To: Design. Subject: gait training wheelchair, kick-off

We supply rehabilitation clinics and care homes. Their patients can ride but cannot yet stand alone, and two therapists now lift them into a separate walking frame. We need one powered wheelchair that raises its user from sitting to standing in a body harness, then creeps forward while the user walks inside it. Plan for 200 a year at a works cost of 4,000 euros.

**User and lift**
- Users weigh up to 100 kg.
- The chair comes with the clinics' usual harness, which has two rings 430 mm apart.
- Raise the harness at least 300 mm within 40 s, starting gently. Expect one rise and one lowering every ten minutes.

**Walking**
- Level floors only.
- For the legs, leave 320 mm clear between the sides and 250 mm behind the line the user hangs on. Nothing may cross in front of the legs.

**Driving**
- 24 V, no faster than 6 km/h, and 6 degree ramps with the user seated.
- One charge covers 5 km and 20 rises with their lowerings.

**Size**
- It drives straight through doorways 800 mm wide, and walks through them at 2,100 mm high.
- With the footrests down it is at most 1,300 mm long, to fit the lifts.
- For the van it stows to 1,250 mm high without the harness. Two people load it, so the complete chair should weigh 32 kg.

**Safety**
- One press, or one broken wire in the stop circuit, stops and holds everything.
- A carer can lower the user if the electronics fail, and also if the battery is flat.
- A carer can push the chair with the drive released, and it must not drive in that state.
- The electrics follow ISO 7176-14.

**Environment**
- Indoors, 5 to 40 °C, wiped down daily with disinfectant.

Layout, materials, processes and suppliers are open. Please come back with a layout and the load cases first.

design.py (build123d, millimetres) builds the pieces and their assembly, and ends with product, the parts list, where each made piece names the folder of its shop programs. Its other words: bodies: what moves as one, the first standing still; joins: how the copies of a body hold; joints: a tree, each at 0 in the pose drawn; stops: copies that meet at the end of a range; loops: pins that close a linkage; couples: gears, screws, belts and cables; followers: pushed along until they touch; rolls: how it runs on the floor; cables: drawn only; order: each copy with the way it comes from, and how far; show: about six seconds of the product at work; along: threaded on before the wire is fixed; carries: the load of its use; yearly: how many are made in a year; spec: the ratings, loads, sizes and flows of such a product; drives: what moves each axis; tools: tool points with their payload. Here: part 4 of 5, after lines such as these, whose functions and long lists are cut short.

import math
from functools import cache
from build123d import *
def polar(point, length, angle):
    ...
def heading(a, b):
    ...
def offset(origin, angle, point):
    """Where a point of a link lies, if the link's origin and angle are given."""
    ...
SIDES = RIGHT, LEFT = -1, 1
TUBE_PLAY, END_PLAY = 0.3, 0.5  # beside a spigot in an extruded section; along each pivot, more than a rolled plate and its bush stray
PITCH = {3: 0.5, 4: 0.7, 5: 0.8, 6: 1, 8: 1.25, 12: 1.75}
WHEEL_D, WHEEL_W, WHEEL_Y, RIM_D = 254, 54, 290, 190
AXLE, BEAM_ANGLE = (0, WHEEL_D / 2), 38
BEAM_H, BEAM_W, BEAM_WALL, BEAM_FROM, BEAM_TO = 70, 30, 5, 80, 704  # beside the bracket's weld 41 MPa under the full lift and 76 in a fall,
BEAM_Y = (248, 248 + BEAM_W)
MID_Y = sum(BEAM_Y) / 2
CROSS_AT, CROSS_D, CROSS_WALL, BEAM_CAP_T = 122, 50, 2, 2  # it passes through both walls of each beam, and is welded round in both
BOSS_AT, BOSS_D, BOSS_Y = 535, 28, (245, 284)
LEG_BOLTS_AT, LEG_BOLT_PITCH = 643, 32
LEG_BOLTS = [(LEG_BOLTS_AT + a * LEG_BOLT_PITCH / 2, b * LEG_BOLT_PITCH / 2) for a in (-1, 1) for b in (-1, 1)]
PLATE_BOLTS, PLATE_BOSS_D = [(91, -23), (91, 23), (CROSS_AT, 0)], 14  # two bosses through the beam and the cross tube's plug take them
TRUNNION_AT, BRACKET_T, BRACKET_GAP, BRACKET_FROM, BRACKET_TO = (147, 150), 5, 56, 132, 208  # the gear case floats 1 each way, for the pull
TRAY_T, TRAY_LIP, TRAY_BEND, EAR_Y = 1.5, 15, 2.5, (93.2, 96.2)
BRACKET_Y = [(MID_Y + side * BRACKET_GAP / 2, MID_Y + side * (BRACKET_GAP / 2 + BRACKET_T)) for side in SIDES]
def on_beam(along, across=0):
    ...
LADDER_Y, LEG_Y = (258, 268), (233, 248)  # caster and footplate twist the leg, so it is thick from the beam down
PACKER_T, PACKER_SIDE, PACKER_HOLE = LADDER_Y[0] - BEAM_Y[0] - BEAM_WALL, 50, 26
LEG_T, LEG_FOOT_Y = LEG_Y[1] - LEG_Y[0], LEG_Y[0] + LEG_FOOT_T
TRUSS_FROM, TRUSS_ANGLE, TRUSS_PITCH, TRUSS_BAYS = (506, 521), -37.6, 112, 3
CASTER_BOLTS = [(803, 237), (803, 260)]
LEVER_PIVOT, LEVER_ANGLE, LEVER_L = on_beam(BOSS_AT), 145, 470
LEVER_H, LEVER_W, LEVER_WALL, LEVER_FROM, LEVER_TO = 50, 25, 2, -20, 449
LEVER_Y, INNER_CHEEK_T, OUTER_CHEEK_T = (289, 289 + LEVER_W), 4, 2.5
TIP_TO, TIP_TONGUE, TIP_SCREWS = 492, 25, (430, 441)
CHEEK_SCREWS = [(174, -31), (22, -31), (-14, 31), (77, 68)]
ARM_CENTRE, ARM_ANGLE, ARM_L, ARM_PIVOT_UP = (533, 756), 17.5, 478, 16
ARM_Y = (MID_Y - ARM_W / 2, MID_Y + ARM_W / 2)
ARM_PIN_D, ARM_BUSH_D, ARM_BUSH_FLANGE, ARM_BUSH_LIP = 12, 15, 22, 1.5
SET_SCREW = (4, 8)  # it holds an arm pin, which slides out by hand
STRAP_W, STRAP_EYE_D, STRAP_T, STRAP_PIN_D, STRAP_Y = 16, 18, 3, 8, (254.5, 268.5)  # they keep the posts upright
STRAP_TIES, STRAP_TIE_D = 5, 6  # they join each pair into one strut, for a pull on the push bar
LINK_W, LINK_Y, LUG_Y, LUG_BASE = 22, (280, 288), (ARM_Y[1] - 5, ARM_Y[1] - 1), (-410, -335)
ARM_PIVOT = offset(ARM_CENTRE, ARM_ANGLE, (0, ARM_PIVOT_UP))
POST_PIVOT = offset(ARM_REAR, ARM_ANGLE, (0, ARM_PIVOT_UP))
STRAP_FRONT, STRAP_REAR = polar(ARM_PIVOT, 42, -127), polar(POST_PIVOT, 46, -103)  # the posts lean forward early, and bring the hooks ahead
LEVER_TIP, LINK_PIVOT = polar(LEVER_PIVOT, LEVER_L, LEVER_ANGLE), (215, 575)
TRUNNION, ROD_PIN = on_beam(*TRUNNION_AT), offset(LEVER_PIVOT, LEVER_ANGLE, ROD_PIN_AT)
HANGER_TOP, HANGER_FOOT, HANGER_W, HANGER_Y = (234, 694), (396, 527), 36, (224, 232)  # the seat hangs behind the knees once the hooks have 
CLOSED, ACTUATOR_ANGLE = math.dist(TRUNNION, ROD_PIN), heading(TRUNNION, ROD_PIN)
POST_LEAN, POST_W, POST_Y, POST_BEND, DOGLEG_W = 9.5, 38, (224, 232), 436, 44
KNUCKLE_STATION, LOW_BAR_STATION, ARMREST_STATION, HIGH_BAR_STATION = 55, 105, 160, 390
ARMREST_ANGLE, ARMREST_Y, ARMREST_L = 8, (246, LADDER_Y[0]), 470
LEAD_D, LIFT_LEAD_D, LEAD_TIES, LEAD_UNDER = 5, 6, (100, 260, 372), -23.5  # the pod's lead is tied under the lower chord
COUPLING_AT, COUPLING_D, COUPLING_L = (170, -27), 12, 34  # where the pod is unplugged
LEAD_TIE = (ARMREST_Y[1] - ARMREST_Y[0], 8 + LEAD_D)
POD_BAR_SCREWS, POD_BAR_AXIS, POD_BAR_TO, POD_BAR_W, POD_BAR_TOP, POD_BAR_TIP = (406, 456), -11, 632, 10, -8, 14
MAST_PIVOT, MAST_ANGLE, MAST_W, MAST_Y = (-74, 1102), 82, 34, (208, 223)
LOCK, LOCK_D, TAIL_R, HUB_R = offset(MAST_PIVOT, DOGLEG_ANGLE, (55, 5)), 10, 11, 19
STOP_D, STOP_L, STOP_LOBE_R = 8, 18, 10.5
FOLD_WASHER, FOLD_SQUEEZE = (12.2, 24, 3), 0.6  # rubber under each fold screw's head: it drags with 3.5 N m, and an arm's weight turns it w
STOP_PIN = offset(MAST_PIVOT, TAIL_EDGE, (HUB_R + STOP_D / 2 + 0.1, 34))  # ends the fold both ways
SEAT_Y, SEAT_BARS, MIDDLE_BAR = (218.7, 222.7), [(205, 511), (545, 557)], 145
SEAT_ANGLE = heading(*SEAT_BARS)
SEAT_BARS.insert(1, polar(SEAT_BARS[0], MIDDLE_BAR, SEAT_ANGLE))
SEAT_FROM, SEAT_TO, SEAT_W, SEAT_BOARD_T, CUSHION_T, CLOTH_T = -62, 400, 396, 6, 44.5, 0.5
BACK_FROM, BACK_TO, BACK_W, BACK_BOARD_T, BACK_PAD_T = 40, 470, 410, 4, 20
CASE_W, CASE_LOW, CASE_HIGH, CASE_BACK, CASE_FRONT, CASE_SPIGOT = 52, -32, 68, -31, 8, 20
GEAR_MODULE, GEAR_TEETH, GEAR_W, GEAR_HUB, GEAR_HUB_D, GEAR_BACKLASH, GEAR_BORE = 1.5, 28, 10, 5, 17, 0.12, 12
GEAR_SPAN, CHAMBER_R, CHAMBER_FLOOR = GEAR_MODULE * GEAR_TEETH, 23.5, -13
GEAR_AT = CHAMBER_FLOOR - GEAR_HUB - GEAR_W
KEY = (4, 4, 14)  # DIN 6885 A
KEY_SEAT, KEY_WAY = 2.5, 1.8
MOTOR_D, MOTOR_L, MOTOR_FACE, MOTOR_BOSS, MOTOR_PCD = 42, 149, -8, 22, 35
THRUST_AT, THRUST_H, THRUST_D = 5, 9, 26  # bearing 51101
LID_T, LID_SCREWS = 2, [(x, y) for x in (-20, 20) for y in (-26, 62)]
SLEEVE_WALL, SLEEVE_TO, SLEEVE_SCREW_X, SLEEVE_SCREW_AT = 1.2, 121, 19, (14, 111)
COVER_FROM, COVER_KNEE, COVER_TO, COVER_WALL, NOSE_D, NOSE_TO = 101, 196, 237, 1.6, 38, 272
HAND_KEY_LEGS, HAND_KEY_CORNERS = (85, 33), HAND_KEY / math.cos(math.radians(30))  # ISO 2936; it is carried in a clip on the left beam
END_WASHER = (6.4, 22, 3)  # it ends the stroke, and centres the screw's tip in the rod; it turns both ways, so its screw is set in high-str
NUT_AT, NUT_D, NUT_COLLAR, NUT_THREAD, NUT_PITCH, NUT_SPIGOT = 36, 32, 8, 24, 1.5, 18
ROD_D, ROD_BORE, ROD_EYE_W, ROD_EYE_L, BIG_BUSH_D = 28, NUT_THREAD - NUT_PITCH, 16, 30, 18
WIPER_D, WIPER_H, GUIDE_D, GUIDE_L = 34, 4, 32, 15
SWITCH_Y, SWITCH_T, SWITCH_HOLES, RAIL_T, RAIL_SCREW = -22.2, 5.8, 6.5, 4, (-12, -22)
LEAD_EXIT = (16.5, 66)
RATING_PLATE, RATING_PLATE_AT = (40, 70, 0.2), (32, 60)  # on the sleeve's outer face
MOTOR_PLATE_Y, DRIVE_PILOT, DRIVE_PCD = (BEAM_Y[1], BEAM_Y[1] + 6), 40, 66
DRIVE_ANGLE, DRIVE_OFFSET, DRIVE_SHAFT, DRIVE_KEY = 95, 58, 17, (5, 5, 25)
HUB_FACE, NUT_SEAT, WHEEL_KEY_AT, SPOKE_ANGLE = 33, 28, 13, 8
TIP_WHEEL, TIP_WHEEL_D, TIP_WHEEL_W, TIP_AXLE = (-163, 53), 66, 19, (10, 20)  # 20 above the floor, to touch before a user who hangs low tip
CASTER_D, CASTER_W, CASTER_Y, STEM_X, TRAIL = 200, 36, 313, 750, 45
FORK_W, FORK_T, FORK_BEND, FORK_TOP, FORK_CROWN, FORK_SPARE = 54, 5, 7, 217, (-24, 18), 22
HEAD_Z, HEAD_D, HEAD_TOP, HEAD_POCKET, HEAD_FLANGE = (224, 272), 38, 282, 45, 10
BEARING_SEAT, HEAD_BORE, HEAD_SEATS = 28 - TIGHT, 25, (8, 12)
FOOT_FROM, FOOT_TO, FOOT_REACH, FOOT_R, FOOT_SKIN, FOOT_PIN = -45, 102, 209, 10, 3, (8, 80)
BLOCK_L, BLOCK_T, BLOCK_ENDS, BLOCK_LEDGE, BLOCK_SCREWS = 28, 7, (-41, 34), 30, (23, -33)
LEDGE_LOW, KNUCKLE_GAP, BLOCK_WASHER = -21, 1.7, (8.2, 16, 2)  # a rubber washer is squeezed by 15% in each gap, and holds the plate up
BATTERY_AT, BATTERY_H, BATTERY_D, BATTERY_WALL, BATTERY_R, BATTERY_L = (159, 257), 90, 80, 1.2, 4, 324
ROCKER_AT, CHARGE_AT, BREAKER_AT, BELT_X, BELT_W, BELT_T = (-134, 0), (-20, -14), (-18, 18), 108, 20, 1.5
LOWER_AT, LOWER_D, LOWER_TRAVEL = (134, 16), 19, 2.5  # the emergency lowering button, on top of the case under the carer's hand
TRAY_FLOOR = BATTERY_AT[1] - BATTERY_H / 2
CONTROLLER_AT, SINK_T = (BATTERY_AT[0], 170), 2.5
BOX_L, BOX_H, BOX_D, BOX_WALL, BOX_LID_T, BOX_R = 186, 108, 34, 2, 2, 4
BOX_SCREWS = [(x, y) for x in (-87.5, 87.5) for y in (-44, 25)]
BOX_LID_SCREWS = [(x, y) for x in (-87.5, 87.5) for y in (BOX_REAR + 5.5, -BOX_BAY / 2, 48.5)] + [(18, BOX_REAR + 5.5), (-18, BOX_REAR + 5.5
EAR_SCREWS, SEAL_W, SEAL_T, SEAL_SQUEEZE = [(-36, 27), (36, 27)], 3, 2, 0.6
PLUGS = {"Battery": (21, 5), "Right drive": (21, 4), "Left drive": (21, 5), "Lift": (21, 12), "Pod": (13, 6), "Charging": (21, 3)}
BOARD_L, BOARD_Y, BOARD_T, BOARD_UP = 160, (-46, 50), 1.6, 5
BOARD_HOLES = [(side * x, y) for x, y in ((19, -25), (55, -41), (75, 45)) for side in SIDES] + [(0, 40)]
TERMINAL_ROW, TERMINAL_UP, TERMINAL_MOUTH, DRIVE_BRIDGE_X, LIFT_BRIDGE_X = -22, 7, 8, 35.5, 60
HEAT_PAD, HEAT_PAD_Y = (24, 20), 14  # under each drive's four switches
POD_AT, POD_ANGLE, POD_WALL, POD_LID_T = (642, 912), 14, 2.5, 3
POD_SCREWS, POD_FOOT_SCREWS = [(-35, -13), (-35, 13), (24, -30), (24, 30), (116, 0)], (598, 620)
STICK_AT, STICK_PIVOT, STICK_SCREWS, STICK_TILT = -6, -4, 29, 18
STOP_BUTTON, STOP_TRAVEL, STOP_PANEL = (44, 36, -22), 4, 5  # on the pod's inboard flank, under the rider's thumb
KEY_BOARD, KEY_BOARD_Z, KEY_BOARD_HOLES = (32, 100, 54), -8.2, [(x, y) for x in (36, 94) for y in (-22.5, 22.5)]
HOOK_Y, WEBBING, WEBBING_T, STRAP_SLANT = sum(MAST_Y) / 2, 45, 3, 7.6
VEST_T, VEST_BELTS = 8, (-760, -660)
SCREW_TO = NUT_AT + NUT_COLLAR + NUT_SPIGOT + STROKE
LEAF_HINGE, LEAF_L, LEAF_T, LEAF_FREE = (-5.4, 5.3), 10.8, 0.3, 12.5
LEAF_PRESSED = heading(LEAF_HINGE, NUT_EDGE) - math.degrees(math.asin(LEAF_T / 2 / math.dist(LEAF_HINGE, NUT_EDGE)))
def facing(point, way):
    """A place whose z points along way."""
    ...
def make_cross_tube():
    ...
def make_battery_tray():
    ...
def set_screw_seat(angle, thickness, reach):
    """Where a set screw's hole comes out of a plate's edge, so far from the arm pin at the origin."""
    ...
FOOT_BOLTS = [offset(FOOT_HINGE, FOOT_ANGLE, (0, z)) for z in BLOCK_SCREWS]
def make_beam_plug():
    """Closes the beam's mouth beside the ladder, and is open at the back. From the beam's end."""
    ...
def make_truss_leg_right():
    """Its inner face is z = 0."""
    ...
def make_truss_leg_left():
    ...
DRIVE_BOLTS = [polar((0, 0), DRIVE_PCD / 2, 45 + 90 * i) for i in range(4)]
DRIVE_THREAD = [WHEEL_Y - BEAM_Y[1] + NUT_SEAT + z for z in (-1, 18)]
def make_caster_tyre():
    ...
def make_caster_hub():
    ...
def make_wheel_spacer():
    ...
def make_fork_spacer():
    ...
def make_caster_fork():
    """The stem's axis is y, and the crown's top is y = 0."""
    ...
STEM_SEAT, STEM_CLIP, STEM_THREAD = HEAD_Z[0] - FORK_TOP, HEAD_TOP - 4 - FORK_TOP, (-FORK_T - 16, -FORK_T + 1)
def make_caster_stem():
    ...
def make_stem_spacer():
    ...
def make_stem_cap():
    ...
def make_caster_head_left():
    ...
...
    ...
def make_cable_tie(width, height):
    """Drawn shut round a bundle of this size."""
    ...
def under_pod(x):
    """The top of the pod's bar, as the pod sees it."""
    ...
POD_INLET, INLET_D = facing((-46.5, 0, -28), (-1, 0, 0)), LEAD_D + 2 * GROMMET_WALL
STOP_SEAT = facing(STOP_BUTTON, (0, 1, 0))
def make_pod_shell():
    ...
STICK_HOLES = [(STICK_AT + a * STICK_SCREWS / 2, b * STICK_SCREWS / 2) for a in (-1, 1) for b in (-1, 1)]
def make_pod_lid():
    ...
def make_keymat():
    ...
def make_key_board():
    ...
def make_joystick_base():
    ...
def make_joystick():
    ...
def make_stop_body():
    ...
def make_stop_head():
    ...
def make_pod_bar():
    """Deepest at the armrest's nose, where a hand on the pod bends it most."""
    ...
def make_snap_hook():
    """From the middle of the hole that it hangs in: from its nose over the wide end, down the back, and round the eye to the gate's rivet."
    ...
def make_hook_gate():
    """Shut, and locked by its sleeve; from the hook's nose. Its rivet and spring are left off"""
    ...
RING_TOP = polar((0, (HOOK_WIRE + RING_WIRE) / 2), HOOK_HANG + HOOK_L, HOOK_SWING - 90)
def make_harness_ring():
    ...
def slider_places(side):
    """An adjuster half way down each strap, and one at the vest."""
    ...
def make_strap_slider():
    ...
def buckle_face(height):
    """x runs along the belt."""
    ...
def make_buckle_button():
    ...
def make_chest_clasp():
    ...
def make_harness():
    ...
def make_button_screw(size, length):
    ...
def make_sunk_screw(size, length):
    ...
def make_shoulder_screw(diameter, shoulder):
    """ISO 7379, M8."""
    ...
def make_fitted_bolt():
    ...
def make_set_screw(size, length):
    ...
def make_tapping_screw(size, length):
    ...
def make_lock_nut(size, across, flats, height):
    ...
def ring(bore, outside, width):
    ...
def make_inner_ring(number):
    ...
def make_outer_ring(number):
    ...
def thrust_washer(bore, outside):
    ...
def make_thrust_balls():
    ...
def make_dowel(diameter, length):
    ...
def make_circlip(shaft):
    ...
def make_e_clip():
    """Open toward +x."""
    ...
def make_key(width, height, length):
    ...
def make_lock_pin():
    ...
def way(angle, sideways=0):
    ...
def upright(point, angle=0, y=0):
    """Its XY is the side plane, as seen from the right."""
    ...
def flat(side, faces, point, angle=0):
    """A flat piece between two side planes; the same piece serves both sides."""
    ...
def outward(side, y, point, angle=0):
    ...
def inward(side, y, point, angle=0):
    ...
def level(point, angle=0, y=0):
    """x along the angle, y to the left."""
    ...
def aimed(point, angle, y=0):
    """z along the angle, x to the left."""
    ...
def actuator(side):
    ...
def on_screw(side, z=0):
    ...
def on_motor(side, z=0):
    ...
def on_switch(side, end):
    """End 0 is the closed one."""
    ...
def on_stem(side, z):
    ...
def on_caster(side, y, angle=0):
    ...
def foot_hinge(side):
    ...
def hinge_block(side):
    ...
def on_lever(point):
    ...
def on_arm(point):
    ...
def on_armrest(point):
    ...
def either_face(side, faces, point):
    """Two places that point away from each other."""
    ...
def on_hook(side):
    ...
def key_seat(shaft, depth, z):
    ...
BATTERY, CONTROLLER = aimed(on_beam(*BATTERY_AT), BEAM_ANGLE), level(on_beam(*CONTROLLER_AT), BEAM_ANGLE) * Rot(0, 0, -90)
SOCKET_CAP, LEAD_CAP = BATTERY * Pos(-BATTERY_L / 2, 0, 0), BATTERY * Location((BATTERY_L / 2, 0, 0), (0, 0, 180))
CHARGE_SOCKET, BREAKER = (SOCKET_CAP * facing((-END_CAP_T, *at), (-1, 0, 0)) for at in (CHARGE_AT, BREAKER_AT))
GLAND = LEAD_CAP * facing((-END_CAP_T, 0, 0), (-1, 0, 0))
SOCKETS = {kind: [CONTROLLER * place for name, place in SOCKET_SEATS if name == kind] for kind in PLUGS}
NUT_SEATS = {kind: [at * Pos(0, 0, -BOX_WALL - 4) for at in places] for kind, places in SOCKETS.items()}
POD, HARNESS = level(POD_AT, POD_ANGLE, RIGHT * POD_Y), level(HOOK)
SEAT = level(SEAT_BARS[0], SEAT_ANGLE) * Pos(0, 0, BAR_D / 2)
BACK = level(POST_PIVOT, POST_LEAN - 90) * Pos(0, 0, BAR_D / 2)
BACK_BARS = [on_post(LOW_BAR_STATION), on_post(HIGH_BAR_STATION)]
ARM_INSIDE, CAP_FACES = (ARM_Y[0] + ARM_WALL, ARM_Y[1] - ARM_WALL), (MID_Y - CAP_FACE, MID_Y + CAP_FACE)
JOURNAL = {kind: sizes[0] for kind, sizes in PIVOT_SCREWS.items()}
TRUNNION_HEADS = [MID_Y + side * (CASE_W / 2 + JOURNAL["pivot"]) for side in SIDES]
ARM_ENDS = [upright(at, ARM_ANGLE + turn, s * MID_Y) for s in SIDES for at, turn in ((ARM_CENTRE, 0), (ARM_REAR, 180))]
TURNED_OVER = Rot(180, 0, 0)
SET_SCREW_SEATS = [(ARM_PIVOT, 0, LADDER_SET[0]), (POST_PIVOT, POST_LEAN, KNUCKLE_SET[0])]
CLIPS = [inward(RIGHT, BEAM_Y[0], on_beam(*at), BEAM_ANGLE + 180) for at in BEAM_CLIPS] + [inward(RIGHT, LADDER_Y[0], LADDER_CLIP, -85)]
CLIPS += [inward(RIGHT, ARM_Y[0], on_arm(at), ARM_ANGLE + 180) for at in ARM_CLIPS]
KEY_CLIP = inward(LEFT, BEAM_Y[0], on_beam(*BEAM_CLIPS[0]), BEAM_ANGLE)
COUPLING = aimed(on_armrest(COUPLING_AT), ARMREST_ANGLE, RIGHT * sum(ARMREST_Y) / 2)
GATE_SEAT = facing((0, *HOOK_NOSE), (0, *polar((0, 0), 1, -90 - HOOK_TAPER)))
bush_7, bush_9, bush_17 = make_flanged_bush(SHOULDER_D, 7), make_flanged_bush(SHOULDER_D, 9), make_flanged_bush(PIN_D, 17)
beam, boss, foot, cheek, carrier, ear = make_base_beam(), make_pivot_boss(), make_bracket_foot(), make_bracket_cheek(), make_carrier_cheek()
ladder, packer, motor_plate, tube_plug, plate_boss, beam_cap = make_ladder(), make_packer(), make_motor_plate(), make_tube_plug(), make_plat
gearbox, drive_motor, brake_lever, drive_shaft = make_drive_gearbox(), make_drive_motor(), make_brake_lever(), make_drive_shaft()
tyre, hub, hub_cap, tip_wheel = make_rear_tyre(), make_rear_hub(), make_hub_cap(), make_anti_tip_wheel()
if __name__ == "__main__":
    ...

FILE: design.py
    fork, stem, stem_cap, caster_tyre, caster_hub = make_caster_fork(), make_caster_stem(), make_stem_cap(), make_caster_tyre(), make_caster_hub()
    reflector, block, lock_nut, thin_nut = make_reflector(), make_hinge_block(), make_lock_nut(8, 13, 6.8, 9.2), ring_nut(6, 10, 3)
    tube, tip, outer, inner, cheek_spacer = make_lever_tube(), make_lever_tip(), make_outer_cheek(), make_inner_cheek(), make_cheek_spacer()
    lever_pin, rod_pin, rod_spacer, link, link_spacer = make_lever_pin(), make_rod_pin(), make_rod_spacer(), make_lift_link(), make_link_spacer()
    arm, lug, arm_bush, strap, knuckle = make_lift_arm(), make_arm_lug(), make_arm_bush(), make_strap(), make_knuckle()
    right_cap, left_cap, strap_pin, e_clip = make_arm_cap_right(), make_arm_cap_left(), make_strap_pin(), make_e_clip()
    post, post_spacer, armrest, pad, mast = make_back_post(), make_post_spacer(), make_armrest(), make_armrest_pad(), make_overhead_arm()
    plug, back_bar, seat_bar, seat_plate, hanger = make_bar_plug(), make_back_bar(), make_seat_bar(), make_seat_plate(), make_seat_hanger()
    case, lid, sleeve, cover, rail, switch = make_gear_case(), make_gear_lid(), make_actuator_sleeve(), make_actuator_cover(), make_switch_rail(), make_limit_switch()
    gear, screw, nut, rod, wiper, balls = make_spur_gear(), make_lead_screw(), make_lead_nut(), make_push_rod(), make_rod_wiper(), make_thrust_balls()
    lift_motor, motor_shaft, lock_pin = make_lift_motor(), make_lift_motor_shaft(), make_lock_pin()
    socket_nut, belt, clip, coupling, pivot = panel_ring("Battery"), make_battery_belt(), make_p_clip(LEAD_D), make_coupling_half(), make_pivot_screw()
    seat_screw, lug_screw, fold_screw, fitted_bolt, set_screw = make_seat_pivot_screw(), make_lug_pivot_screw(), make_fold_screw(), make_fitted_bolt(), make_set_screw(*SET_SCREW)
    hook, d_ring, slider, board_spacer, strap_bush = make_snap_hook(), make_harness_ring(), make_strap_slider(), ring(3.2, 6, BOARD_UP), ring(8, 10, 10)
    wheel_spacer, fork_spacer, stem_spacer = make_wheel_spacer(), make_fork_spacer(), make_stem_spacer()
    beam_plug, big_nut, leaf, lead_tie = make_beam_plug(), make_lock_nut(12, 18, 10.8, 14.4), make_switch_leaf(), make_cable_tie(*LEAD_TIE)
    assembly = Compound(children=[
        *[outward(s, BEAM_Y[0], AXLE, BEAM_ANGLE) * beam for s in SIDES],  # Base beam
        upright(on_beam(CROSS_AT)) * make_cross_tube(),  # Cross tube
        *[outward(s, BEAM_Y[1], on_beam(CROSS_AT)) * tube_plug for s in SIDES],  # Tube plug
        *[outward(s, BEAM_Y[0], on_beam(*bolt)) * plate_boss for s in SIDES for bolt in PLATE_BOLTS[:2]],  # Plate boss
        *[aimed(on_beam(BEAM_FROM - BEAM_CAP_T), BEAM_ANGLE, s * MID_Y) * beam_cap for s in SIDES],  # Beam cap
        *[outward(s, BOSS_Y[0], LEVER_PIVOT) * boss for s in SIDES],  # Pivot boss
        *[level(on_beam((BRACKET_FROM + BRACKET_TO) / 2, BEAM_H / 2), BEAM_ANGLE, s * MID_Y) * Rot(0, 0, 90) * foot for s in SIDES],  # Bracket foot
        *[flat(s, BRACKET_Y[1], TRUNNION, BEAM_ANGLE) * cheek for s in SIDES],  # Bracket cheek
        *[flat(s, BRACKET_Y[0], TRUNNION, BEAM_ANGLE) * carrier for s in SIDES],  # Carrier cheek
        *[flat(s, EAR_Y, on_beam(*CONTROLLER_AT), BEAM_ANGLE) * ear for s in SIDES],  # Controller ear
        level(on_beam(BATTERY_AT[0], TRAY_FLOOR - TRAY_T), BEAM_ANGLE) * Rot(0, 0, 90) * make_battery_tray(),  # Battery tray
        *[at * bush_17 for s in SIDES for at in either_face(s, BOSS_Y, LEVER_PIVOT)],  # Boss bush
        *[at * bush_7 for s in SIDES for at in (outward(s, BRACKET_Y[0][0], TRUNNION), inward(s, BRACKET_Y[1][0], TRUNNION))],  # Trunnion bush
        *[flat(s, LADDER_Y, ARM_PIVOT) * ladder for s in SIDES],  # Ladder
        *[flat(s, (LADDER_Y[0] - PACKER_T, LADDER_Y[0]), on_beam(LEG_BOLTS_AT), BEAM_ANGLE) * packer for s in SIDES],  # Packer
        *[upright(on_beam(BEAM_TO), BEAM_ANGLE, s * y) * beam_plug for s in SIDES for y in (LADDER_Y[0] - PACKER_T / 2, LADDER_Y[1] + PACKER_T / 2)],  # Beam plug
        flat(RIGHT, LEG_Y, TRUSS_FROM) * make_truss_leg_right(),  # Right truss leg
        flat(LEFT, LEG_Y, TRUSS_FROM) * make_truss_leg_left(),  # Left truss leg
        *[inward(s, LEG_Y[0], on_beam(*bolt)) * make_button_screw(8, 35) for s in SIDES for bolt in LEG_BOLTS],  # Leg screw

        *[flat(s, MOTOR_PLATE_Y, AXLE, BEAM_ANGLE) * motor_plate for s in SIDES],  # Motor plate
        *[outward(s, MOTOR_PLATE_Y[1], on_beam(*bolt)) * make_button_screw(8, 20) for s in SIDES for bolt in PLATE_BOLTS],  # Plate screw
        *[outward(s, BEAM_Y[1], AXLE, DRIVE_ANGLE) * gearbox for s in SIDES],  # Drive gearbox
        *[outward(s, BEAM_Y[1], AXLE, DRIVE_ANGLE) * drive_motor for s in SIDES],  # Drive motor
        *[outward(s, BEAM_Y[1], AXLE, DRIVE_ANGLE) * brake_lever for s in SIDES],  # Brake lever
        *[outward(s, BEAM_Y[1], AXLE, SPOKE_ANGLE) * drive_shaft for s in SIDES],  # Drive shaft
        *[outward(s, MOTOR_PLATE_Y[1], offset(AXLE, DRIVE_ANGLE, bolt)) * make_button_screw(6, 16) for s in SIDES for bolt in DRIVE_BOLTS],  # Drive screw
        *[outward(s, WHEEL_Y, AXLE, SPOKE_ANGLE) * key_seat(DRIVE_SHAFT, 3, WHEEL_KEY_AT) * make_key(*DRIVE_KEY) for s in SIDES],  # Wheel key
        *[outward(s, WHEEL_Y, AXLE, SPOKE_ANGLE) * tyre for s in SIDES],  # Rear tyre
        *[outward(s, WHEEL_Y, AXLE, SPOKE_ANGLE) * hub for s in SIDES],  # Rear hub
        *[outward(s, WHEEL_Y + NUT_SEAT, AXLE) * ring(13, 24, 2.5) for s in SIDES],  # Wheel washer
        *[outward(s, WHEEL_Y + NUT_SEAT + 2.5, AXLE) * big_nut for s in SIDES],  # Wheel nut
        *[outward(s, WHEEL_Y, AXLE) * hub_cap for s in SIDES],  # Hub cap
        *[inward(s, MOTOR_PLATE_Y[0] - END_PLAY, TIP_WHEEL) * tip_wheel for s in SIDES],  # Anti-tip wheel
        *[inward(s, MOTOR_PLATE_Y[0] - TIP_AXLE[1], TIP_WHEEL) * make_shoulder_screw(*TIP_AXLE) for s in SIDES],  # Anti-tip axle
        *[outward(s, MOTOR_PLATE_Y[1], TIP_WHEEL) * ring_nut(8, 13, 4) for s in SIDES],  # Anti-tip nut

        Pos(STEM_X, RIGHT * LEG_FOOT_Y, HEAD_Z[0]) * make_caster_head_right(),  # Right caster head
        Pos(STEM_X, LEFT * LEG_FOOT_Y, HEAD_Z[0]) * make_caster_head_left(),  # Left caster head
        *[Location((STEM_X, s * LEG_FOOT_Y, sum(HEAD_Z) / 2), (90 - 90 * s, 0, 0)) * reflector for s in SIDES],  # Reflector
        *[inward(s, LEG_Y[0], bolt) * make_button_screw(8, 20) for s in SIDES for bolt in CASTER_BOLTS],  # Head screw
        *[on_stem(s, z) * make_outer_ring(6001) for s in SIDES for z in (HEAD_Z[0], HEAD_TOP - HEAD_SEATS[1])],  # Stem bearing outer
        *[on_stem(s, z) * make_inner_ring(6001) for s in SIDES for z in (HEAD_Z[0], HEAD_TOP - HEAD_SEATS[1])],  # Stem bearing inner
        *[on_stem(s, HEAD_Z[0] + HEAD_SEATS[0]) * stem_spacer for s in SIDES],  # Stem spacer
        *[on_stem(s, FORK_TOP) * stem for s in SIDES],  # Caster stem
        *[on_stem(s, FORK_TOP + STEM_CLIP) * make_circlip(12) for s in SIDES],  # Stem circlip
        *[on_stem(s, HEAD_TOP) * stem_cap for s in SIDES],  # Stem cap
        *[upright((STEM_X, FORK_TOP), 0, s * CASTER_Y) * fork for s in SIDES],  # Caster fork
        *[on_stem(s, FORK_TOP - FORK_T) * TURNED_OVER * big_nut for s in SIDES],  # Stem nut
        *[on_caster(s, 0, -10) * caster_tyre for s in SIDES],  # Caster tyre
        *[on_caster(s, 0, -10) * caster_hub for s in SIDES],  # Caster hub
        *[on_caster(s, y) * make_outer_ring(608) for s in SIDES for y in (-CASTER_W / 2, CASTER_W / 2 - 7)],  # Wheel bearing outer
        *[on_caster(s, y) * make_inner_ring(608) for s in SIDES for y in (-CASTER_W / 2, CASTER_W / 2 - 7)],  # Wheel bearing inner
        *[on_caster(s, 7 - CASTER_W / 2) * wheel_spacer for s in SIDES],  # Wheel spacer
        *[on_caster(s, y) * fork_spacer for s in SIDES for y in (FORK_T - FORK_W / 2, CASTER_W / 2)],  # Fork spacer
        *[on_caster(s, FORK_W / 2) * make_button_screw(8, 65) for s in SIDES],  # Caster axle
        *[on_caster(s, -FORK_W / 2) * TURNED_OVER * lock_nut for s in SIDES],  # Axle nut
        *[hinge_block(s) * block for s in SIDES],  # Hinge block
        *[inward(s, LEG_Y[0] - BLOCK_T, FOOT_BOLTS[0]) * make_sunk_screw(6, 30) for s in SIDES],  # Upper block screw
        *[inward(s, LEG_Y[0] - BLOCK_T, FOOT_BOLTS[1]) * make_sunk_screw(6, 16) for s in SIDES],  # Lower block screw
        *[foot_hinge(s) * facing((x * BLOCK_L / 2, 0, 0), (x, 0, 0)) * ring(*BLOCK_WASHER) for s in SIDES for x in (-1, 1)],  # Block washer
        foot_hinge(RIGHT) * make_footplate_right(),  # Right footplate
        foot_hinge(LEFT) * make_footplate_left(),  # Left footplate
        *[foot_hinge(s) * facing((-FOOT_PIN[1] / 2, 0, 0), (1, 0, 0)) * make_dowel(*FOOT_PIN) for s in SIDES],  # Footplate pin

        *[actuator(s) * case for s in SIDES],  # Gear case
        *[on_screw(s, CASE_BACK - LID_T) * lid for s in SIDES],  # Gear lid
        *[on_screw(s, CASE_BACK - LID_T) * TURNED_OVER * make_key_plug() for s in SIDES],  # Key plug
        *[actuator(s) * facing((*at, CASE_BACK - LID_T), (0, 0, -1)) * make_button_screw(4, 10) for s in SIDES for at in LID_SCREWS],  # Lid screw
        *[actuator(s) * Pos(0, GEAR_SPAN) * lift_motor for s in SIDES],  # Lift motor
        *[on_motor(s) * motor_shaft for s in SIDES],  # Lift motor shaft
        *[actuator(s) * facing((*at, CHAMBER_FLOOR), (0, 0, -1)) * make_sunk_screw(4, 12) for s in SIDES for at in MOTOR_SCREWS],  # Lift motor screw
        *[on(s, GEAR_AT) * gear for s in SIDES for on in (on_screw, on_motor)],  # Spur gear
        *[on(s) * key_seat(GEAR_BORE, KEY_SEAT, (GEAR_AT + CHAMBER_FLOOR) / 2) * make_key(*KEY) for s in SIDES for on in (on_screw, on_motor)],  # Gear key
        *[on(s, GEAR_AT - 1) * make_circlip(12) for s in SIDES for on in (on_screw, on_motor)],  # Gear circlip
        *[on_screw(s, CHAMBER_FLOOR) * make_outer_ring(6001) for s in SIDES],  # Screw bearing outer
        *[on_screw(s, CHAMBER_FLOOR) * make_inner_ring(6001) for s in SIDES],  # Screw bearing inner
        *[on_screw(s, THRUST_AT) * thrust_washer(13, THRUST_D) for s in SIDES],  # Thrust housing washer
        *[on_screw(s, THRUST_AT + THRUST_H / 2) * balls for s in SIDES],  # Thrust balls
        *[on_screw(s, THRUST_AT + THRUST_H) * TURNED_OVER * thrust_washer(GEAR_BORE, THRUST_D - 0.2) for s in SIDES],  # Thrust shaft washer
        *[actuator(s) * screw for s in SIDES],  # Lead screw
        *[actuator(s) * nut for s in SIDES],  # Lead nut
        *[actuator(s) * make_safety_nut() for s in SIDES],  # Safety nut
        *[on_screw(s, SCREW_TO) * ring(*END_WASHER) for s in SIDES],  # End washer
        *[on_screw(s, SCREW_TO + END_WASHER[2]) * make_button_screw(6, 12) for s in SIDES],  # End screw
        *[actuator(s) * rod for s in SIDES],  # Push rod
        *[outward(s, MID_Y + ROD_EYE_W / 2, ROD_PIN) * bush_17 for s in SIDES],  # Rod bush
        *[actuator(s) * rail for s in SIDES],  # Switch rail
        *[actuator(s) * Pos(*RAIL_SCREW, CASE_SPIGOT + 4) * make_button_screw(3, 10) for s in SIDES],  # Rail screw
        *[on_switch(s, end) * switch for s in SIDES for end in (0, 1)],  # Limit switch
        *[on_switch(s, end) * Location((*LEAF_HINGE, 0), (0, 0, turn)) * leaf for s in SIDES for end, turn in enumerate((LEAF_PRESSED, LEAF_FREE))],  # Switch leaf
        *[actuator(s) * at * make_tapping_screw(2.2, 9.5) for s in SIDES for at in switch_screws(SWITCH_T / 2)],  # Switch screw
        *[actuator(s) * sleeve for s in SIDES],  # Actuator sleeve
        *[actuator(s) * Plane((s * CASE_W / 2, *RATING_PLATE_AT), x_dir=(0, 1, 0), z_dir=(s, 0, 0)).location * make_rating_plate() for s in SIDES],  # Rating plate
        *[actuator(s) * at * make_button_screw(4, 8) for s in SIDES for at in sleeve_screws(SLEEVE_SCREW_AT[0])],  # Sleeve screw
        *[actuator(s) * facing((LEAD_EXIT[0], CASE_LOW, LEAD_EXIT[1]), (0, -1, 0)) * make_grommet(SLEEVE_WALL, LIFT_LEAD_D) for s in SIDES],  # Sleeve grommet
        *[actuator(s) * facing((LEAD_EXIT[0], CASE_LOW + SLEEVE_WALL + 1.5, LEAD_EXIT[1]), (0, 1, 0)) * make_cable_tie(LIFT_LEAD_D, LIFT_LEAD_D) for s in SIDES],  # Sleeve lead stop
        *[actuator(s) * cover for s in SIDES],  # Actuator cover
        *[actuator(s) * at * make_tapping_screw(2.9, 6.5) for s in SIDES for at in sleeve_screws(SLEEVE_SCREW_AT[1], SKIRT_INSET)],  # Cover screw
        *[on_screw(s, GUIDE_AT) * make_rod_guide() for s in SIDES],  # Rod guide
        *[on_screw(s, NOSE_TO - WIPER_H) * wiper for s in SIDES],  # Rod wiper
        *[at * pivot for s in SIDES for at in either_face(s, TRUNNION_HEADS, TRUNNION)],  # Trunnion screw

        *[flat(s, LEVER_Y, LEVER_PIVOT, LEVER_ANGLE) * tube for s in SIDES],  # Lever tube
        *[flat(s, LEVER_Y, LEVER_TIP, LEVER_ANGLE) * tip for s in SIDES],  # Lever tip
        *[aimed(on_lever((x, LEVER_H / 2)), LEVER_ANGLE + 90, s * sum(LEVER_Y) / 2) * make_button_screw(5, 10) for s in SIDES for x in TIP_SCREWS],  # Tip screw
        *[flat(s, (LEVER_Y[1], LEVER_Y[1] + OUTER_CHEEK_T), LEVER_PIVOT, LEVER_ANGLE) * outer for s in SIDES],  # Outer cheek
        *[flat(s, (LEVER_Y[0] - INNER_CHEEK_T, LEVER_Y[0]), LEVER_PIVOT, LEVER_ANGLE) * inner for s in SIDES],  # Inner cheek
        *[outward(s, LEVER_Y[0], on_lever(at)) * cheek_spacer for s in SIDES for at in CHEEK_SCREWS],  # Cheek spacer
        *[outward(s, LEVER_Y[1] + OUTER_CHEEK_T, on_lever(at)) * make_button_screw(6, 35) for s in SIDES for at in CHEEK_SCREWS],  # Cheek screw
        *[inward(s, LEVER_Y[0] - INNER_CHEEK_T, on_lever(at)) * thin_nut for s in SIDES for at in CHEEK_SCREWS],  # Cheek nut
        *[inward(s, LEVER_Y[0], LEVER_PIVOT) * lever_pin for s in SIDES],  # Lever pin
        *[inward(s, LEVER_Y[0], ROD_PIN, LEVER_ANGLE) * rod_pin for s in SIDES],  # Rod pin
        *[inward(s, LEVER_Y[0] - INNER_CHEEK_T, ROD_PIN) * rod_spacer for s in SIDES],  # Rod spacer
        *[inward(s, LEVER_Y[0] - grip, at) * make_circlip(16) for s in SIDES for grip, at in ((LEVER_PIN_GRIP, LEVER_PIVOT), (ROD_PIN_GRIP, ROD_PIN))],  # Pin circlip
        *[flat(s, LINK_Y, LEVER_TIP, heading(LEVER_TIP, LINK_PIVOT)) * link for s in SIDES],  # Lift link
        *[outward(s, LINK_Y[1], LEVER_TIP) * bush_9 for s in SIDES],  # Link bush
        *[inward(s, LEVER_Y[0] - JOURNAL["pivot"], LEVER_TIP) * pivot for s in SIDES],  # Tip pivot screw
        *[inward(s, LINK_Y[0], LINK_PIVOT) * link_spacer for s in SIDES],  # Link spacer
        *[inward(s, LINK_Y[0] - JOURNAL["lug"], LINK_PIVOT) * lug_screw for s in SIDES],  # Lug pivot screw

        *[flat(s, ARM_Y, ARM_CENTRE, ARM_ANGLE) * arm for s in SIDES],  # Lift arm
        *[flat(s, LUG_Y, LINK_PIVOT, ARM_ANGLE) * lug for s in SIDES],  # Arm lug
        *[outward(s, LUG_Y[1], LINK_PIVOT) * bush_7 for s in SIDES],  # Lug bush
        *[at * arm_bush for s in SIDES for pin in (ARM_PIVOT, POST_PIVOT) for at in either_face(s, ARM_INSIDE, pin)],  # Arm bush
        *[outward(s, ARM_Y[0] + 0.5, pin) * make_dowel(ARM_PIN_D, 24) for s in SIDES for pin in (ARM_PIVOT, POST_PIVOT)],  # Arm pin
        *[flat(s, LADDER_Y, pin, lean) * set_screw_seat(angle, LADDER_Y[1] - LADDER_Y[0], ARM_PIN_D / 2 + SET_SCREW[1]) * set_screw for s in SIDES for pin, lean, angle in SET_SCREW_SEATS],  # Pin set screw
        *[at * right_cap for at in ARM_ENDS],  # Right arm cap
        *[at * left_cap for at in ARM_ENDS],  # Left arm cap
        *[at * make_tapping_screw(2.9, 6.5) for s in SIDES for point in ARM_CAP_SCREWS for at in either_face(s, CAP_FACES, on_arm(point))],  # Cap screw
        *[flat(s, (y, y + STRAP_T), STRAP_FRONT, STRAP_ANGLE) * strap for s in SIDES for y in STRAP_Y],  # Strap
        *[outward(s, STRAP_Y[0] - 0.5, polar(STRAP_FRONT, x, STRAP_ANGLE)) * make_dowel(STRAP_TIE_D, 18) for s in SIDES for x in STRAP_TIE_AT],  # Strap tie
        *[outward(s, STRAP_Y[1] + STRAP_T, pin) * strap_pin for s in SIDES for pin in (STRAP_FRONT, STRAP_REAR)],  # Strap pin
        *[inward(s, STRAP_Y[1] + STRAP_T - STRAP_PIN_GRIP, pin, ARM_ANGLE) * e_clip for s in SIDES for pin in (STRAP_FRONT, STRAP_REAR)],  # Strap clip
        *[outward(s, LADDER_Y[0], pin) * strap_bush for s in SIDES for pin in (STRAP_FRONT, STRAP_REAR)],  # Strap bush

        *[flat(s, LADDER_Y, POST_PIVOT, POST_LEAN) * knuckle for s in SIDES],  # Knuckle
        *[flat(s, POST_Y, POST_PIVOT, POST_LEAN) * post for s in SIDES],  # Back post
        *[outward(s, POST_Y[1], on_post(at)) * post_spacer for s in SIDES for at in (KNUCKLE_STATION, LOW_BAR_STATION, ARMREST_STATION)],  # Post spacer
        *[flat(s, ARMREST_Y, ARMREST_ROOT, ARMREST_ANGLE) * armrest for s in SIDES],  # Armrest
        *[upright(ARMREST_ROOT, ARMREST_ANGLE, s * sum(ARMREST_Y) / 2) * pad for s in SIDES],  # Armrest pad
        *[outward(s, LADDER_Y[1], on_post(KNUCKLE_STATION)) * fitted_bolt for s in SIDES],  # Knuckle screw
        *[outward(s, LADDER_Y[1], BACK_BARS[0]) * fitted_bolt for s in SIDES],  # Low bar screw
        *[outward(s, ARMREST_Y[1], ARMREST_ROOT) * make_button_screw(8, 45) for s in SIDES],  # Armrest screw
        *[inward(s, POST_Y[0], on_post(at)) * lock_nut for s in SIDES for at in (KNUCKLE_STATION, ARMREST_STATION)],  # Post nut
        *[outward(s, POST_Y[1], BACK_BARS[1]) * make_button_screw(8, 20) for s in SIDES],  # High bar screw
        *[upright(at, POST_LEAN - 90) * back_bar for at in BACK_BARS],  # Back bar
        *[outward(s, POST_Y[0], at) * plug for s in SIDES for at in BACK_BARS],  # Back bar plug
        BACK * make_back_board(),  # Back board
        *[BACK * Pos(*at, BACK_BOARD_T) * make_tapping_screw(4.2, 13) for at in BACK_SCREWS],  # Back board screw
        BACK * Pos(0, 0, BACK_BOARD_T) * make_back_pad(),  # Back pad
        *[inward(s, POST_Y[0], MAST_PIVOT) * bush_9 for s in SIDES],  # Post bush
        *[inward(s, POST_Y[1], STOP_PIN) * make_dowel(STOP_D, STOP_L) for s in SIDES],  # Stop pin
        *[flat(s, MAST_Y, MAST_PIVOT, MAST_ANGLE) * mast for s in SIDES],  # Overhead arm
        upright(MAST_PIVOT) * make_push_bar(),  # Push bar
        upright(MAST_PIVOT) * make_push_grip(),  # Push grip
        *[outward(s, MAST_Y[0], MAST_PIVOT) * make_push_bar_plug() for s in SIDES],  # Push bar plug
        *[outward(s, POST_Y[1], MAST_PIVOT) * ring(*FOLD_WASHER) for s in SIDES],  # Fold washer
        *[outward(s, MAST_Y[1] + JOURNAL["fold"], MAST_PIVOT) * fold_screw for s in SIDES],  # Fold screw
        *[outward(s, POST_Y[1], LOCK) * lock_pin for s in SIDES],  # Lock pin

        *[flat(s, SEAT_Y, POST_PIVOT) * seat_plate for s in SIDES],  # Seat plate

        *[outward(s, SEAT_Y[1], at) * bush_7 for s in SIDES for at in (POST_PIVOT, HANGER_FOOT)],  # Seat bush
        *[inward(s, POST_Y[0] - JOURNAL["seat"], at) * seat_screw for s in SIDES for at in (POST_PIVOT, HANGER_FOOT)],  # Seat pivot screw
        *[upright(at, SEAT_ANGLE) * seat_bar for at in SEAT_BARS],  # Seat bar
        *[outward(s, SEAT_Y[0], at) * plug for s in SIDES for at in SEAT_BARS],  # Seat bar plug
        *[outward(s, SEAT_Y[1], at) * make_button_screw(8, 20) for s in SIDES for at in SEAT_BARS],  # Seat bar screw
        SEAT * make_seat_board(),  # Seat board
        *[SEAT * Pos(*at, SEAT_BOARD_T) * make_tapping_screw(4.2, 16) for at in SEAT_SCREWS],  # Seat board screw
        SEAT * Pos(0, 0, SEAT_BOARD_T) * make_seat_cushion(),  # Seat cushion
        SEAT * Pos(0, 0, BAND_H) * make_seat_cover(),  # Seat cover
        SEAT * make_seat_band(),  # Seat band
        *[flat(s, HANGER_Y, HANGER_TOP, heading(HANGER_TOP, HANGER_FOOT)) * hanger for s in SIDES],  # Seat hanger
        *[outward(s, HANGER_Y[1], HANGER_TOP) * bush_9 for s in SIDES],  # Hanger bush
        *[inward(s, LEG_Y[0] - JOURNAL["pivot"], HANGER_TOP) * pivot for s in SIDES],  # Hanger screw

        BATTERY * make_battery_case(),  # Battery case
        BATTERY * make_cell_block(),  # Cell block
        SOCKET_CAP * make_battery_socket_cap(),  # Battery socket cap
        LEAD_CAP * make_battery_lead_cap(),  # Battery lead cap
        *[BATTERY * at * make_tapping_screw(2.9, 9.5) for s in SIDES for at in end_screws(s * END_SCREW_X)],  # Battery screw
        BATTERY * Pos(*ROCKER_AT, BATTERY_D / 2) * make_rocker_switch(),  # Battery switch
        BATTERY * LOWER_SEAT * make_lowering_switch(),  # Lowering switch
        BATTERY * LOWER_SEAT * make_lowering_button(),  # Lowering button
        BATTERY * LOWER_SEAT * Pos(0, 0, -BATTERY_WALL - 3) * ring_nut(LOWER_D, 22, 3),  # Lowering switch nut
        CHARGE_SOCKET * make_panel_socket("Charging"),  # Charging socket
        CHARGE_SOCKET * Pos(0, 0, -6.5) * socket_nut,  # Charging socket nut
        BREAKER * make_circuit_breaker(),  # Circuit breaker
        BREAKER * ring_nut(12, 15, 2.5),  # Breaker nut
        GLAND * make_cable_gland(),  # Battery gland
        GLAND * Pos(0, 0, -7) * ring_nut(16, 20, 4.5),  # Gland nut
        *[BATTERY * Pos(s * BELT_X, 0, 0) * belt for s in SIDES],  # Battery belt
        CONTROLLER * Pos(0, 0, -SINK_T) * make_controller_base(),  # Controller base
        CONTROLLER * make_controller_housing(),  # Controller housing
        *[CONTROLLER * facing((*at, -SINK_T), (0, 0, -1)) * make_tapping_screw(2.9, 13) for at in BOX_SCREWS],  # Housing screw
        *[CONTROLLER * at * make_tapping_screw(4.2, 13) for at in ear_screws(EAR_Y[1])],  # Controller screw
        *[CONTROLLER * Pos(s * DRIVE_BRIDGE_X, HEAT_PAD_Y) * make_heat_pad() for s in SIDES],  # Heat pad
        *[CONTROLLER * Pos(*at) * board_spacer for at in BOARD_HOLES],  # Board spacer
        CONTROLLER * Pos(0, 0, BOARD_UP) * make_power_board(),  # Power board
        *[CONTROLLER * Pos(*at, BOARD_UP + BOARD_T) * make_button_screw(3, 10) for at in BOARD_HOLES],  # Board screw
        CONTROLLER * Pos(0, 0, BOX_D - SEAL_T) * make_controller_seal(),  # Controller seal
        CONTROLLER * Pos(0, 0, BOX_D) * make_controller_cover(),  # Controller cover
        *[CONTROLLER * Pos(*at, BOX_D + BOX_LID_T) * make_tapping_screw(2.9, 9.5) for at in BOX_LID_SCREWS],  # Controller cover screw
        *[at * make_panel_socket("Battery") for at in SOCKETS["Battery"]],  # Controller socket
        *[at * make_panel_socket("Right drive") for at in SOCKETS["Right drive"]],  # Right drive socket
        *[at * make_panel_socket("Left drive") for at in SOCKETS["Left drive"]],  # Left drive socket
        *[at * make_panel_socket("Lift") for at in SOCKETS["Lift"]],  # Lift socket
        *[at * make_panel_socket("Pod") for at in SOCKETS["Pod"]],  # Pod socket
        *[at * socket_nut for kind in ("Battery", "Right drive", "Left drive", "Lift") for at in NUT_SEATS[kind]],  # Socket nut
        *[at * panel_ring("Pod") for at in NUT_SEATS["Pod"]],  # Pod socket nut
        *[at * make_lead_plug("Battery") for at in SOCKETS["Battery"]],  # Lead plug
        *[at * make_lead_plug("Right drive") for at in SOCKETS["Right drive"]],  # Right drive plug
        *[at * make_lead_plug("Left drive") for at in SOCKETS["Left drive"]],  # Left drive plug
        *[at * make_lead_plug("Lift") for at in SOCKETS["Lift"]],  # Lift plug
        *[at * make_lead_plug("Pod") for at in SOCKETS["Pod"]],  # Pod plug

        flat(RIGHT, (ARMREST_Y[1], ARMREST_Y[1] + POD_BAR_W), ARMREST_ROOT, ARMREST_ANGLE) * make_pod_bar(),  # Pod bar
        *[outward(RIGHT, ARMREST_Y[1] + POD_BAR_W, on_armrest((x, POD_BAR_AXIS))) * make_button_screw(6, 20) for x in POD_BAR_SCREWS],  # Pod bar screw
        POD * make_pod_shell(),  # Pod shell
        *[POD * under_pod(x) * facing((0, 0, -POD_BAR_TIP), (0, 0, -1)) * make_tapping_screw(4.2, 25) for x in POD_FOOT_SCREWS],  # Pod foot screw
        POD * POD_INLET * Pos(0, 0, -0.5) * make_grommet(2, LEAD_D),  # Pod grommet
        POD * POD_INLET * Pos(0, 0, -6.5) * make_cable_tie(LEAD_D, LEAD_D),  # Pod lead stop
        *[upright(on_armrest((x, LEAD_UNDER + (LEAD_TIE[1] - LEAD_D) / 2)), ARMREST_ANGLE, RIGHT * sum(ARMREST_Y) / 2) * Rot(0, 90, 0) * lead_tie for x in LEAD_TIES],  # Lead tie
        *[COUPLING * turn * coupling for turn in (TURNED_OVER, Pos())],  # Lead coupling
        COUPLING * Pos(0, 4, 2) * make_cable_tie(COUPLING_D, 8 + COUPLING_D),  # Coupling tie
        *[at * clip for at in CLIPS],  # Lead clip
        *[at * Pos(0, 0, 2) * make_tapping_screw(2.9, 6.5) for at in CLIPS],  # Clip screw
        KEY_CLIP * make_p_clip(HAND_KEY_CORNERS),  # Key clip
        KEY_CLIP * Pos(0, 0, 2) * make_tapping_screw(2.9, 6.5),  # Key clip screw
        KEY_CLIP * Pos(0, CLIP_REACH, HAND_KEY_CORNERS / 2 + 1) * make_hand_key(),  # Hand key
        POD * STOP_SEAT * make_stop_body(),  # Stop button
        POD * STOP_SEAT * make_stop_head(),  # Stop button head
        POD * STOP_SEAT * Pos(0, 0, -STOP_PANEL - 4) * ring_nut(16, 19, 4),  # Stop button nut
        POD * make_pod_lid(),  # Pod lid
        *[POD * Pos(*at, POD_LID_T) * make_tapping_screw(2.9, 9.5) for at in POD_SCREWS],  # Pod lid screw
        POD * make_keymat(),  # Keymat
        POD * Pos(0, 0, KEY_BOARD_Z) * make_key_board(),  # Key board
        *[POD * facing((*at, KEY_BOARD_Z), (0, 0, -1)) * make_tapping_screw(2.2, 6.5) for at in KEY_BOARD_HOLES],  # Key board screw
        POD * Pos(STICK_AT, 0, 0) * make_joystick_base(),  # Joystick base
        POD * Pos(STICK_AT, 0, STICK_PIVOT) * make_joystick(),  # Joystick
        *[POD * Pos(*at, POD_LID_T) * make_button_screw(3, 8) for at in STICK_HOLES],  # Joystick screw

        *[on_hook(s) * hook for s in SIDES],  # Snap hook
        *[on_hook(s) * GATE_SEAT * make_hook_gate() for s in SIDES],  # Hook gate
        *[HARNESS * Pos(RING_TOP[0], s * HOOK_Y, RING_TOP[1]) * d_ring for s in SIDES],  # Harness ring
        *[HARNESS * at * slider for s in SIDES for at in slider_places(s)],  # Strap slider
        HARNESS * make_harness(),  # Harness
        HARNESS * buckle_face(VEST_BELTS[0]) * make_buckle_button(),  # Buckle button
        HARNESS * buckle_face(VEST_BELTS[1]) * make_chest_clasp(),  # Chest clasp
    ])


# The product
HAND = {RIGHT: "right", LEFT: "left"}
EACH_SIDE = {
    "Beam plug": 2, "Plate boss": 2, "Block washer": 2, "Switch leaf": 2, "Boss bush": 2, "Trunnion bush": 2, "Leg screw": 4, "Plate screw": 3, "Drive screw": 4, "Head screw": 2, "Stem bearing outer": 2, "Stem bearing inner": 2,
    "Wheel bearing outer": 2, "Wheel bearing inner": 2, "Fork spacer": 2, "Lid screw": 4, "Lift motor screw": 4, "Spur gear": 2, "Gear key": 2, "Gear circlip": 2, "Limit switch": 2, "Switch screw": 4,
    "Sleeve screw": 4, "Cover screw": 4, "Trunnion screw": 2, "Tip screw": 2, "Cheek spacer": 4, "Cheek screw": 4, "Cheek nut": 4, "Pin circlip": 2, "Arm bush": 4, "Arm pin": 2, "Right arm cap": 2, "Left arm cap": 2,
    "Cap screw": 8, "Strap": 2, "Strap pin": 2, "Strap clip": 2, "Strap bush": 2, "Strap tie": STRAP_TIES, "Post spacer": 3, "Post nut": 2, "Back bar plug": 2, "Seat bush": 2, "Seat pivot screw": 2, "Seat bar plug": len(SEAT_BARS),
    "Seat bar screw": len(SEAT_BARS), "Pin set screw": 2, "Battery screw": 4, "Controller screw": 2, "Strap slider": 4,
}
ALONG_BEAM, OFF_BEAM, ALONG_ARM, ALONG_ROD, UP = way(BEAM_ANGLE), way(BEAM_ANGLE + 90), way(ARM_ANGLE), way(ACTUATOR_ANGLE), [0, 0, 1]
ACROSS = [0, -1, 0]  # turns anticlockwise as seen from the right


def one(side, name, index=0):
    return f"{name}-{EACH_SIDE.get(name, 1) * (side == LEFT) + index + 1}"


def of(side, *names):
    return [one(side, name, index) for name in names for index in range(EACH_SIDE.get(name, 1))]


def both(*names):
    return of(RIGHT, *names) + of(LEFT, *names)


def every(name, count):
    return [f"{name}-{index + 1}" for index in range(count)]


def handed(side, name):
    return f"{HAND[side].title()} {name}-1"


def at(point, y=0):
    return [round(point[0], 3), y, round(point[1], 3)]


def spot(place, point=(0, 0, 0)):
    return [round(value, 3) for value in (place * Pos(*point)).position]


def aim(place, vector=(0, 0, 1)):
    return [round(value, 5) for value in ((place * Pos(*vector)).position - place.position).normalized()]


def back(vector):
    return [-value for value in vector]


def made(names, material, finish):
    return {name: {"folder": name.lower().replace(" ", "_"), "material": material, "finish": finish} for name in names.split(", ")}


def bought(names, what, finish=None, material=None, grams=None, **more):
    words = {"bought": what, "finish": finish, "material": material, "grams": grams, **more}
    return {name: {word: value for word, value in words.items() if value} for name in names.split(", ")}


def thread(male, size, start, end, pitch=None):
    return {"male": male, "d": size, "pitch": pitch or PITCH[size], "from": list(start), "to": list(end)}


def connector(socket, plug, kind, rating, grams):
    shell, poles = PLUGS[kind]
    what, coupling = f"SP{shell}, {poles} poles, {rating}, IP68", (shell - 1, (0, 0, 3), (0, 0, 11), 1)
    return {
        **bought(socket, f"panel socket {what}", "black plastic", "PA6 and brass", grams[0], threads=[thread(True, shell, (0, 0, 0), (0, 0, -7), 1), thread(True, *coupling)]),
        **bought(plug, f"cable plug {what}, with cable clamp", "black plastic", "PA6 and brass", grams[1], threads=[thread(False, *coupling)]),
    }


def made_screw(names, folder, kind):
    journal, shank, length, _ = PIVOT_SCREWS[kind]
    end = thread(True, 8, (0, 0, -journal - (shank or THREAD_RELIEF[1])), (0, 0, -journal - shank - length))
    return {name: {"folder": folder, "material": "alloy steel 42CrMo4", "finish": "zinc steel", "threads": [end]} for name in names.split(", ")}


def flanged_bush(names, bore, length, grams):
    return bought(names, f"flanged composite bush {bore} x {bore + 2} x {length}, flange {bore + 8}", "tin-plated steel", "mild steel strip with sintered bronze and PTFE lining", grams)


def panel_nut(names, size, pitch, height):
    return bought(names, f"panel nut M{size} x {pitch:g}", "black plastic", "PA6", 1, threads=[thread(False, size, (0, 0, 0), (0, 0, height), pitch)])


ALLOY, STRONG_ALLOY, SHEET = "aluminium 6061-T6", "aluminium 7075-T6", "aluminium 5052-H32"
SILVER, BLACK, DARK = "#cfcdc6 aluminium", "#1c1c1c paint", "#1b1b1d plastic"
GEARMOTOR = "wheelchair gear motor 24 V, 250 W, 28:1, 125 rpm, 19 N m, with spring brake, and release lever whose switch opens the brake's circuit"
LIFT_MOTOR = "planetary gear motor 42 mm, 24 V, 85 rpm, 8 N m at 10% duty, 12 N m peak, with spring brake (2.5 N m at the output) and Hall encoder"
DRIVE_WHEEL, CASTER_WHEEL = "drive wheel 254 x 54, solid PU tyre, keyed 17 mm hub", "caster wheel 200 x 36, solid PU tyre, hub for two 608 bearings"
LEAD_SCREW, THRUST = "lead screw Tr16 x 4, machined ends, with flanged nut and safety nut", "thrust ball bearing 51101, 12 x 26 x 9"
LIMIT_SWITCH = "sealed limit switch with sprung hinge leaf, 13 x 6, 30 V, 3 A"
STICK, SLING = "Hall joystick, two axes, two channels each, 5 V, spring centred, sealed", "body-weight support harness, 150 kg"
SNAP_HOOK = "pear-shaped snap hook 8 x 90 with screw-lock gate, stainless, 230 kg working load"
LOWER_SWITCH = "panel push button 19 mm, momentary, raised, 1 NO, 30 V, 5 A, IP67"
STOP_SWITCH = "emergency stop button 16 mm with anti-rotation key, 30 mm head, latching, twist release, 2 NC, 30 V, 3 A, IP65"
PIECES = {
    **made("Base beam, Cross tube, Pivot boss, Bracket foot, Bracket cheek, Carrier cheek, Controller ear, Tube plug, Plate boss, Beam cap, Ladder, Packer", ALLOY, SILVER),
    **made("Right caster head, Left caster head, Hinge block, Wheel spacer, Fork spacer, Stem spacer, Gear case, Gear lid, Actuator sleeve, Push rod", ALLOY, SILVER),
    **made("Lever tube, Rod spacer, Lift link, Link spacer, Lift arm, Arm lug, Strap, Knuckle, Post spacer", ALLOY, SILVER),
    **made("Push bar, Push bar plug, Seat bar, Seat hanger", ALLOY, SILVER),
    **made("Back bar", ALLOY, "black anodised aluminium"),
    **made("Right truss leg, Left truss leg, Back post, Armrest, Overhead arm, Pod bar, Seat plate", STRONG_ALLOY, SILVER),  # these and the motor plates are bent across their thickness
    **made("Motor plate", STRONG_ALLOY, BLACK),
    **made("Lever tip, Outer cheek, Inner cheek, Cheek spacer, Battery case", ALLOY, BLACK),
    **{name: {"folder": "bar_plug", "material": ALLOY, "finish": SILVER} for name in ("Back bar plug", "Seat bar plug")},
    **made("Controller base", SHEET, "black anodised aluminium"),
    **made_screw("Trunnion screw, Tip pivot screw, Hanger screw", "pivot_screw", "pivot"),
    **made_screw("Seat pivot screw", "seat_pivot_screw", "seat"),
    **made_screw("Lug pivot screw", "lug_pivot_screw", "lug"),
    **made_screw("Fold screw", "fold_screw", "fold"),
    **made("Battery tray, Caster fork", SHEET, SILVER),
    **made("Caster stem, Lever pin, Rod pin, Strap pin", "alloy steel 42CrMo4", "blackened steel"),
    **made("Spur gear", "steel C45", "phosphated steel"),
    **made("Arm bush", "phosphor bronze", "bronze"),
    **made("Beam plug, Switch rail, Battery socket cap, Battery lead cap, Controller housing, Controller cover, Pod shell, Pod lid", "PA12", DARK),
    **made("Right arm cap, Left arm cap, Actuator cover", "ABS", DARK),
    **made("Right footplate, Left footplate", "PA6-GF30", "#1f2530 plastic"),
    **made("Seat board, Back board", "plywood", BLACK),
    **made("Armrest pad, Back pad", "foam", "#18181a plastic"),  # polyurethane with its own skin
    **made("Seat cushion", "foam", "#d9d4bd plastic"),
    **made("Seat cover, Seat band", "fabric", "#1f3a5a fabric"),  # coated, to be wiped clean
    **made("Keymat", "silicone", "#c9ced4 plastic"),
    **made("Power board, Key board", "FR4", "green plastic"),
    **bought("Drive gearbox", GEARMOTOR, "aluminium", "aluminium and steel", 800, threads=[thread(False, 6, (*bolt, 0), (*bolt, -14)) for bolt in DRIVE_BOLTS]),
    **bought("Drive motor", GEARMOTOR, BLACK, "steel and copper", 1230),
    **bought("Brake lever", GEARMOTOR, "#b3202a plastic", "PA6", 9),
    **bought("Drive shaft", GEARMOTOR, "steel", "alloy steel 42CrMo4", 160, threads=[thread(True, 12, *[(0, 0, z) for z in DRIVE_THREAD])]),
    **bought("Rear tyre", DRIVE_WHEEL, "black rubber", "polyurethane", 620),
    **bought("Rear hub", DRIVE_WHEEL, "#e4e6ea aluminium", "aluminium A380", 370),
    **bought("Hub cap", "push-in hub cap 46, for a 32 mm bore", "#d8dadf plastic", "ABS", 6),
    **bought("Stem cap", "domed push-in plug 36, for a 28 mm bore", DARK, "LDPE", 4),
    **bought("Caster tyre", CASTER_WHEEL, "black rubber", "polyurethane", 290),
    **bought("Caster hub", CASTER_WHEEL, "#d8dadf plastic", "PA6-GF30", 50),
    **bought("Anti-tip wheel", "anti-tip wheel 66 x 19, plain 10 mm bore", DARK, "PA6", 48),
    **bought("Reflector", "self-adhesive amber reflector 85 x 28", "#f2a60c plastic", "acrylic", 8),
    **bought("Lift motor", LIFT_MOTOR, "grey zinc steel", "steel and copper", 760,
             threads=[thread(False, 4, (x, y - GEAR_SPAN, MOTOR_FACE), (x, y - GEAR_SPAN, MOTOR_FACE + 9)) for x, y in MOTOR_SCREWS]),
    **bought("Lift motor shaft", LIFT_MOTOR, "steel", "steel C45", 35),
    **bought("Lead screw", LEAD_SCREW, "steel", "steel C45", 282, threads=[thread(False, 6, (0, 0, SCREW_TO), (0, 0, SCREW_TO - END_THREAD))]),
    **bought("Safety nut", LEAD_SCREW, "steel", "steel C45", 24),
    **bought("End washer", "thick washer 6.4 x 22 x 3, hardened", "blackened steel", "steel C45", 8.2),
    **bought("Rod guide", "plain polymer bush 28 x 32 x 15", "#d9c56a plastic", "acetal (POM)", 4),
    **bought("Key plug", "blanking grommet 14, for a 10 mm hole in a 2 mm wall", "#b3202a rubber", "rubber EPDM", 0.3),
    **bought("Lead nut", LEAD_SCREW, "bronze", "phosphor bronze", 71, threads=[thread(True, NUT_THREAD, (0, 0, ROD_FROM), (0, 0, ROD_FROM + NUT_SPIGOT), NUT_PITCH)]),
    **bought("Thrust housing washer", THRUST, "ground steel", "bearing steel 100Cr6", 8.1),
    **bought("Thrust balls", THRUST, "bright steel", "bearing steel 100Cr6", 5.5),
    **bought("Thrust shaft washer", THRUST, "ground steel", "bearing steel 100Cr6", 8.4),
    **bought("Limit switch", LIMIT_SWITCH, "black plastic", "pbt", 0.5),
    **bought("Switch leaf", LIMIT_SWITCH, "stainless steel", "stainless spring steel 301", 0.1),
    **bought("Rating plate", "self-adhesive rating plate 70 x 40", "white plastic", "PET", 0.8),
    **bought("Rod wiper", "rod wiper 28 x 34 x 4", "black rubber", "rubber NBR", 1.3),
    **bought("Pod grommet", "EPDM grommet, bore 5, for an 8 mm hole in a 2 mm wall", "black rubber", "rubber EPDM", 0.4),
    **bought("Sleeve grommet", "EPDM grommet, bore 6, for a 9 mm hole in a 1.2 mm wall", "black rubber", "rubber EPDM", 0.4),
    **bought("Lead tie, Coupling tie, Sleeve lead stop, Pod lead stop", "nylon cable tie, 2.5 wide, drawn shut and cut off", "black plastic", "PA6", 0.2),
    **bought("Lead clip", "nylon P-clip for a 5 mm lead", "black plastic", "PA6", 0.4),
    **bought("Key clip", "nylon P-clip for a 5.5 to 6 mm rod", "black plastic", "PA6", 0.4),
    **bought("Hand key", "hexagon key 5 mm, ISO 2936, 85 x 33", "zinc steel", "alloy steel 42CrMo4", 18),
    **bought("Lead coupling", "moulded in-line connector 12 mm, 6 poles, 3 A, keyed, IP65", "black plastic", "PA6 and brass", 4),
    **bought("Push grip", "foam grip tube 30 x 36 x 400", "#18181a plastic", "foam", 19),
    **bought("Lock pin", "ball lock pin 10 x 25, button head, stainless", "stainless steel", "stainless steel 304", 25),
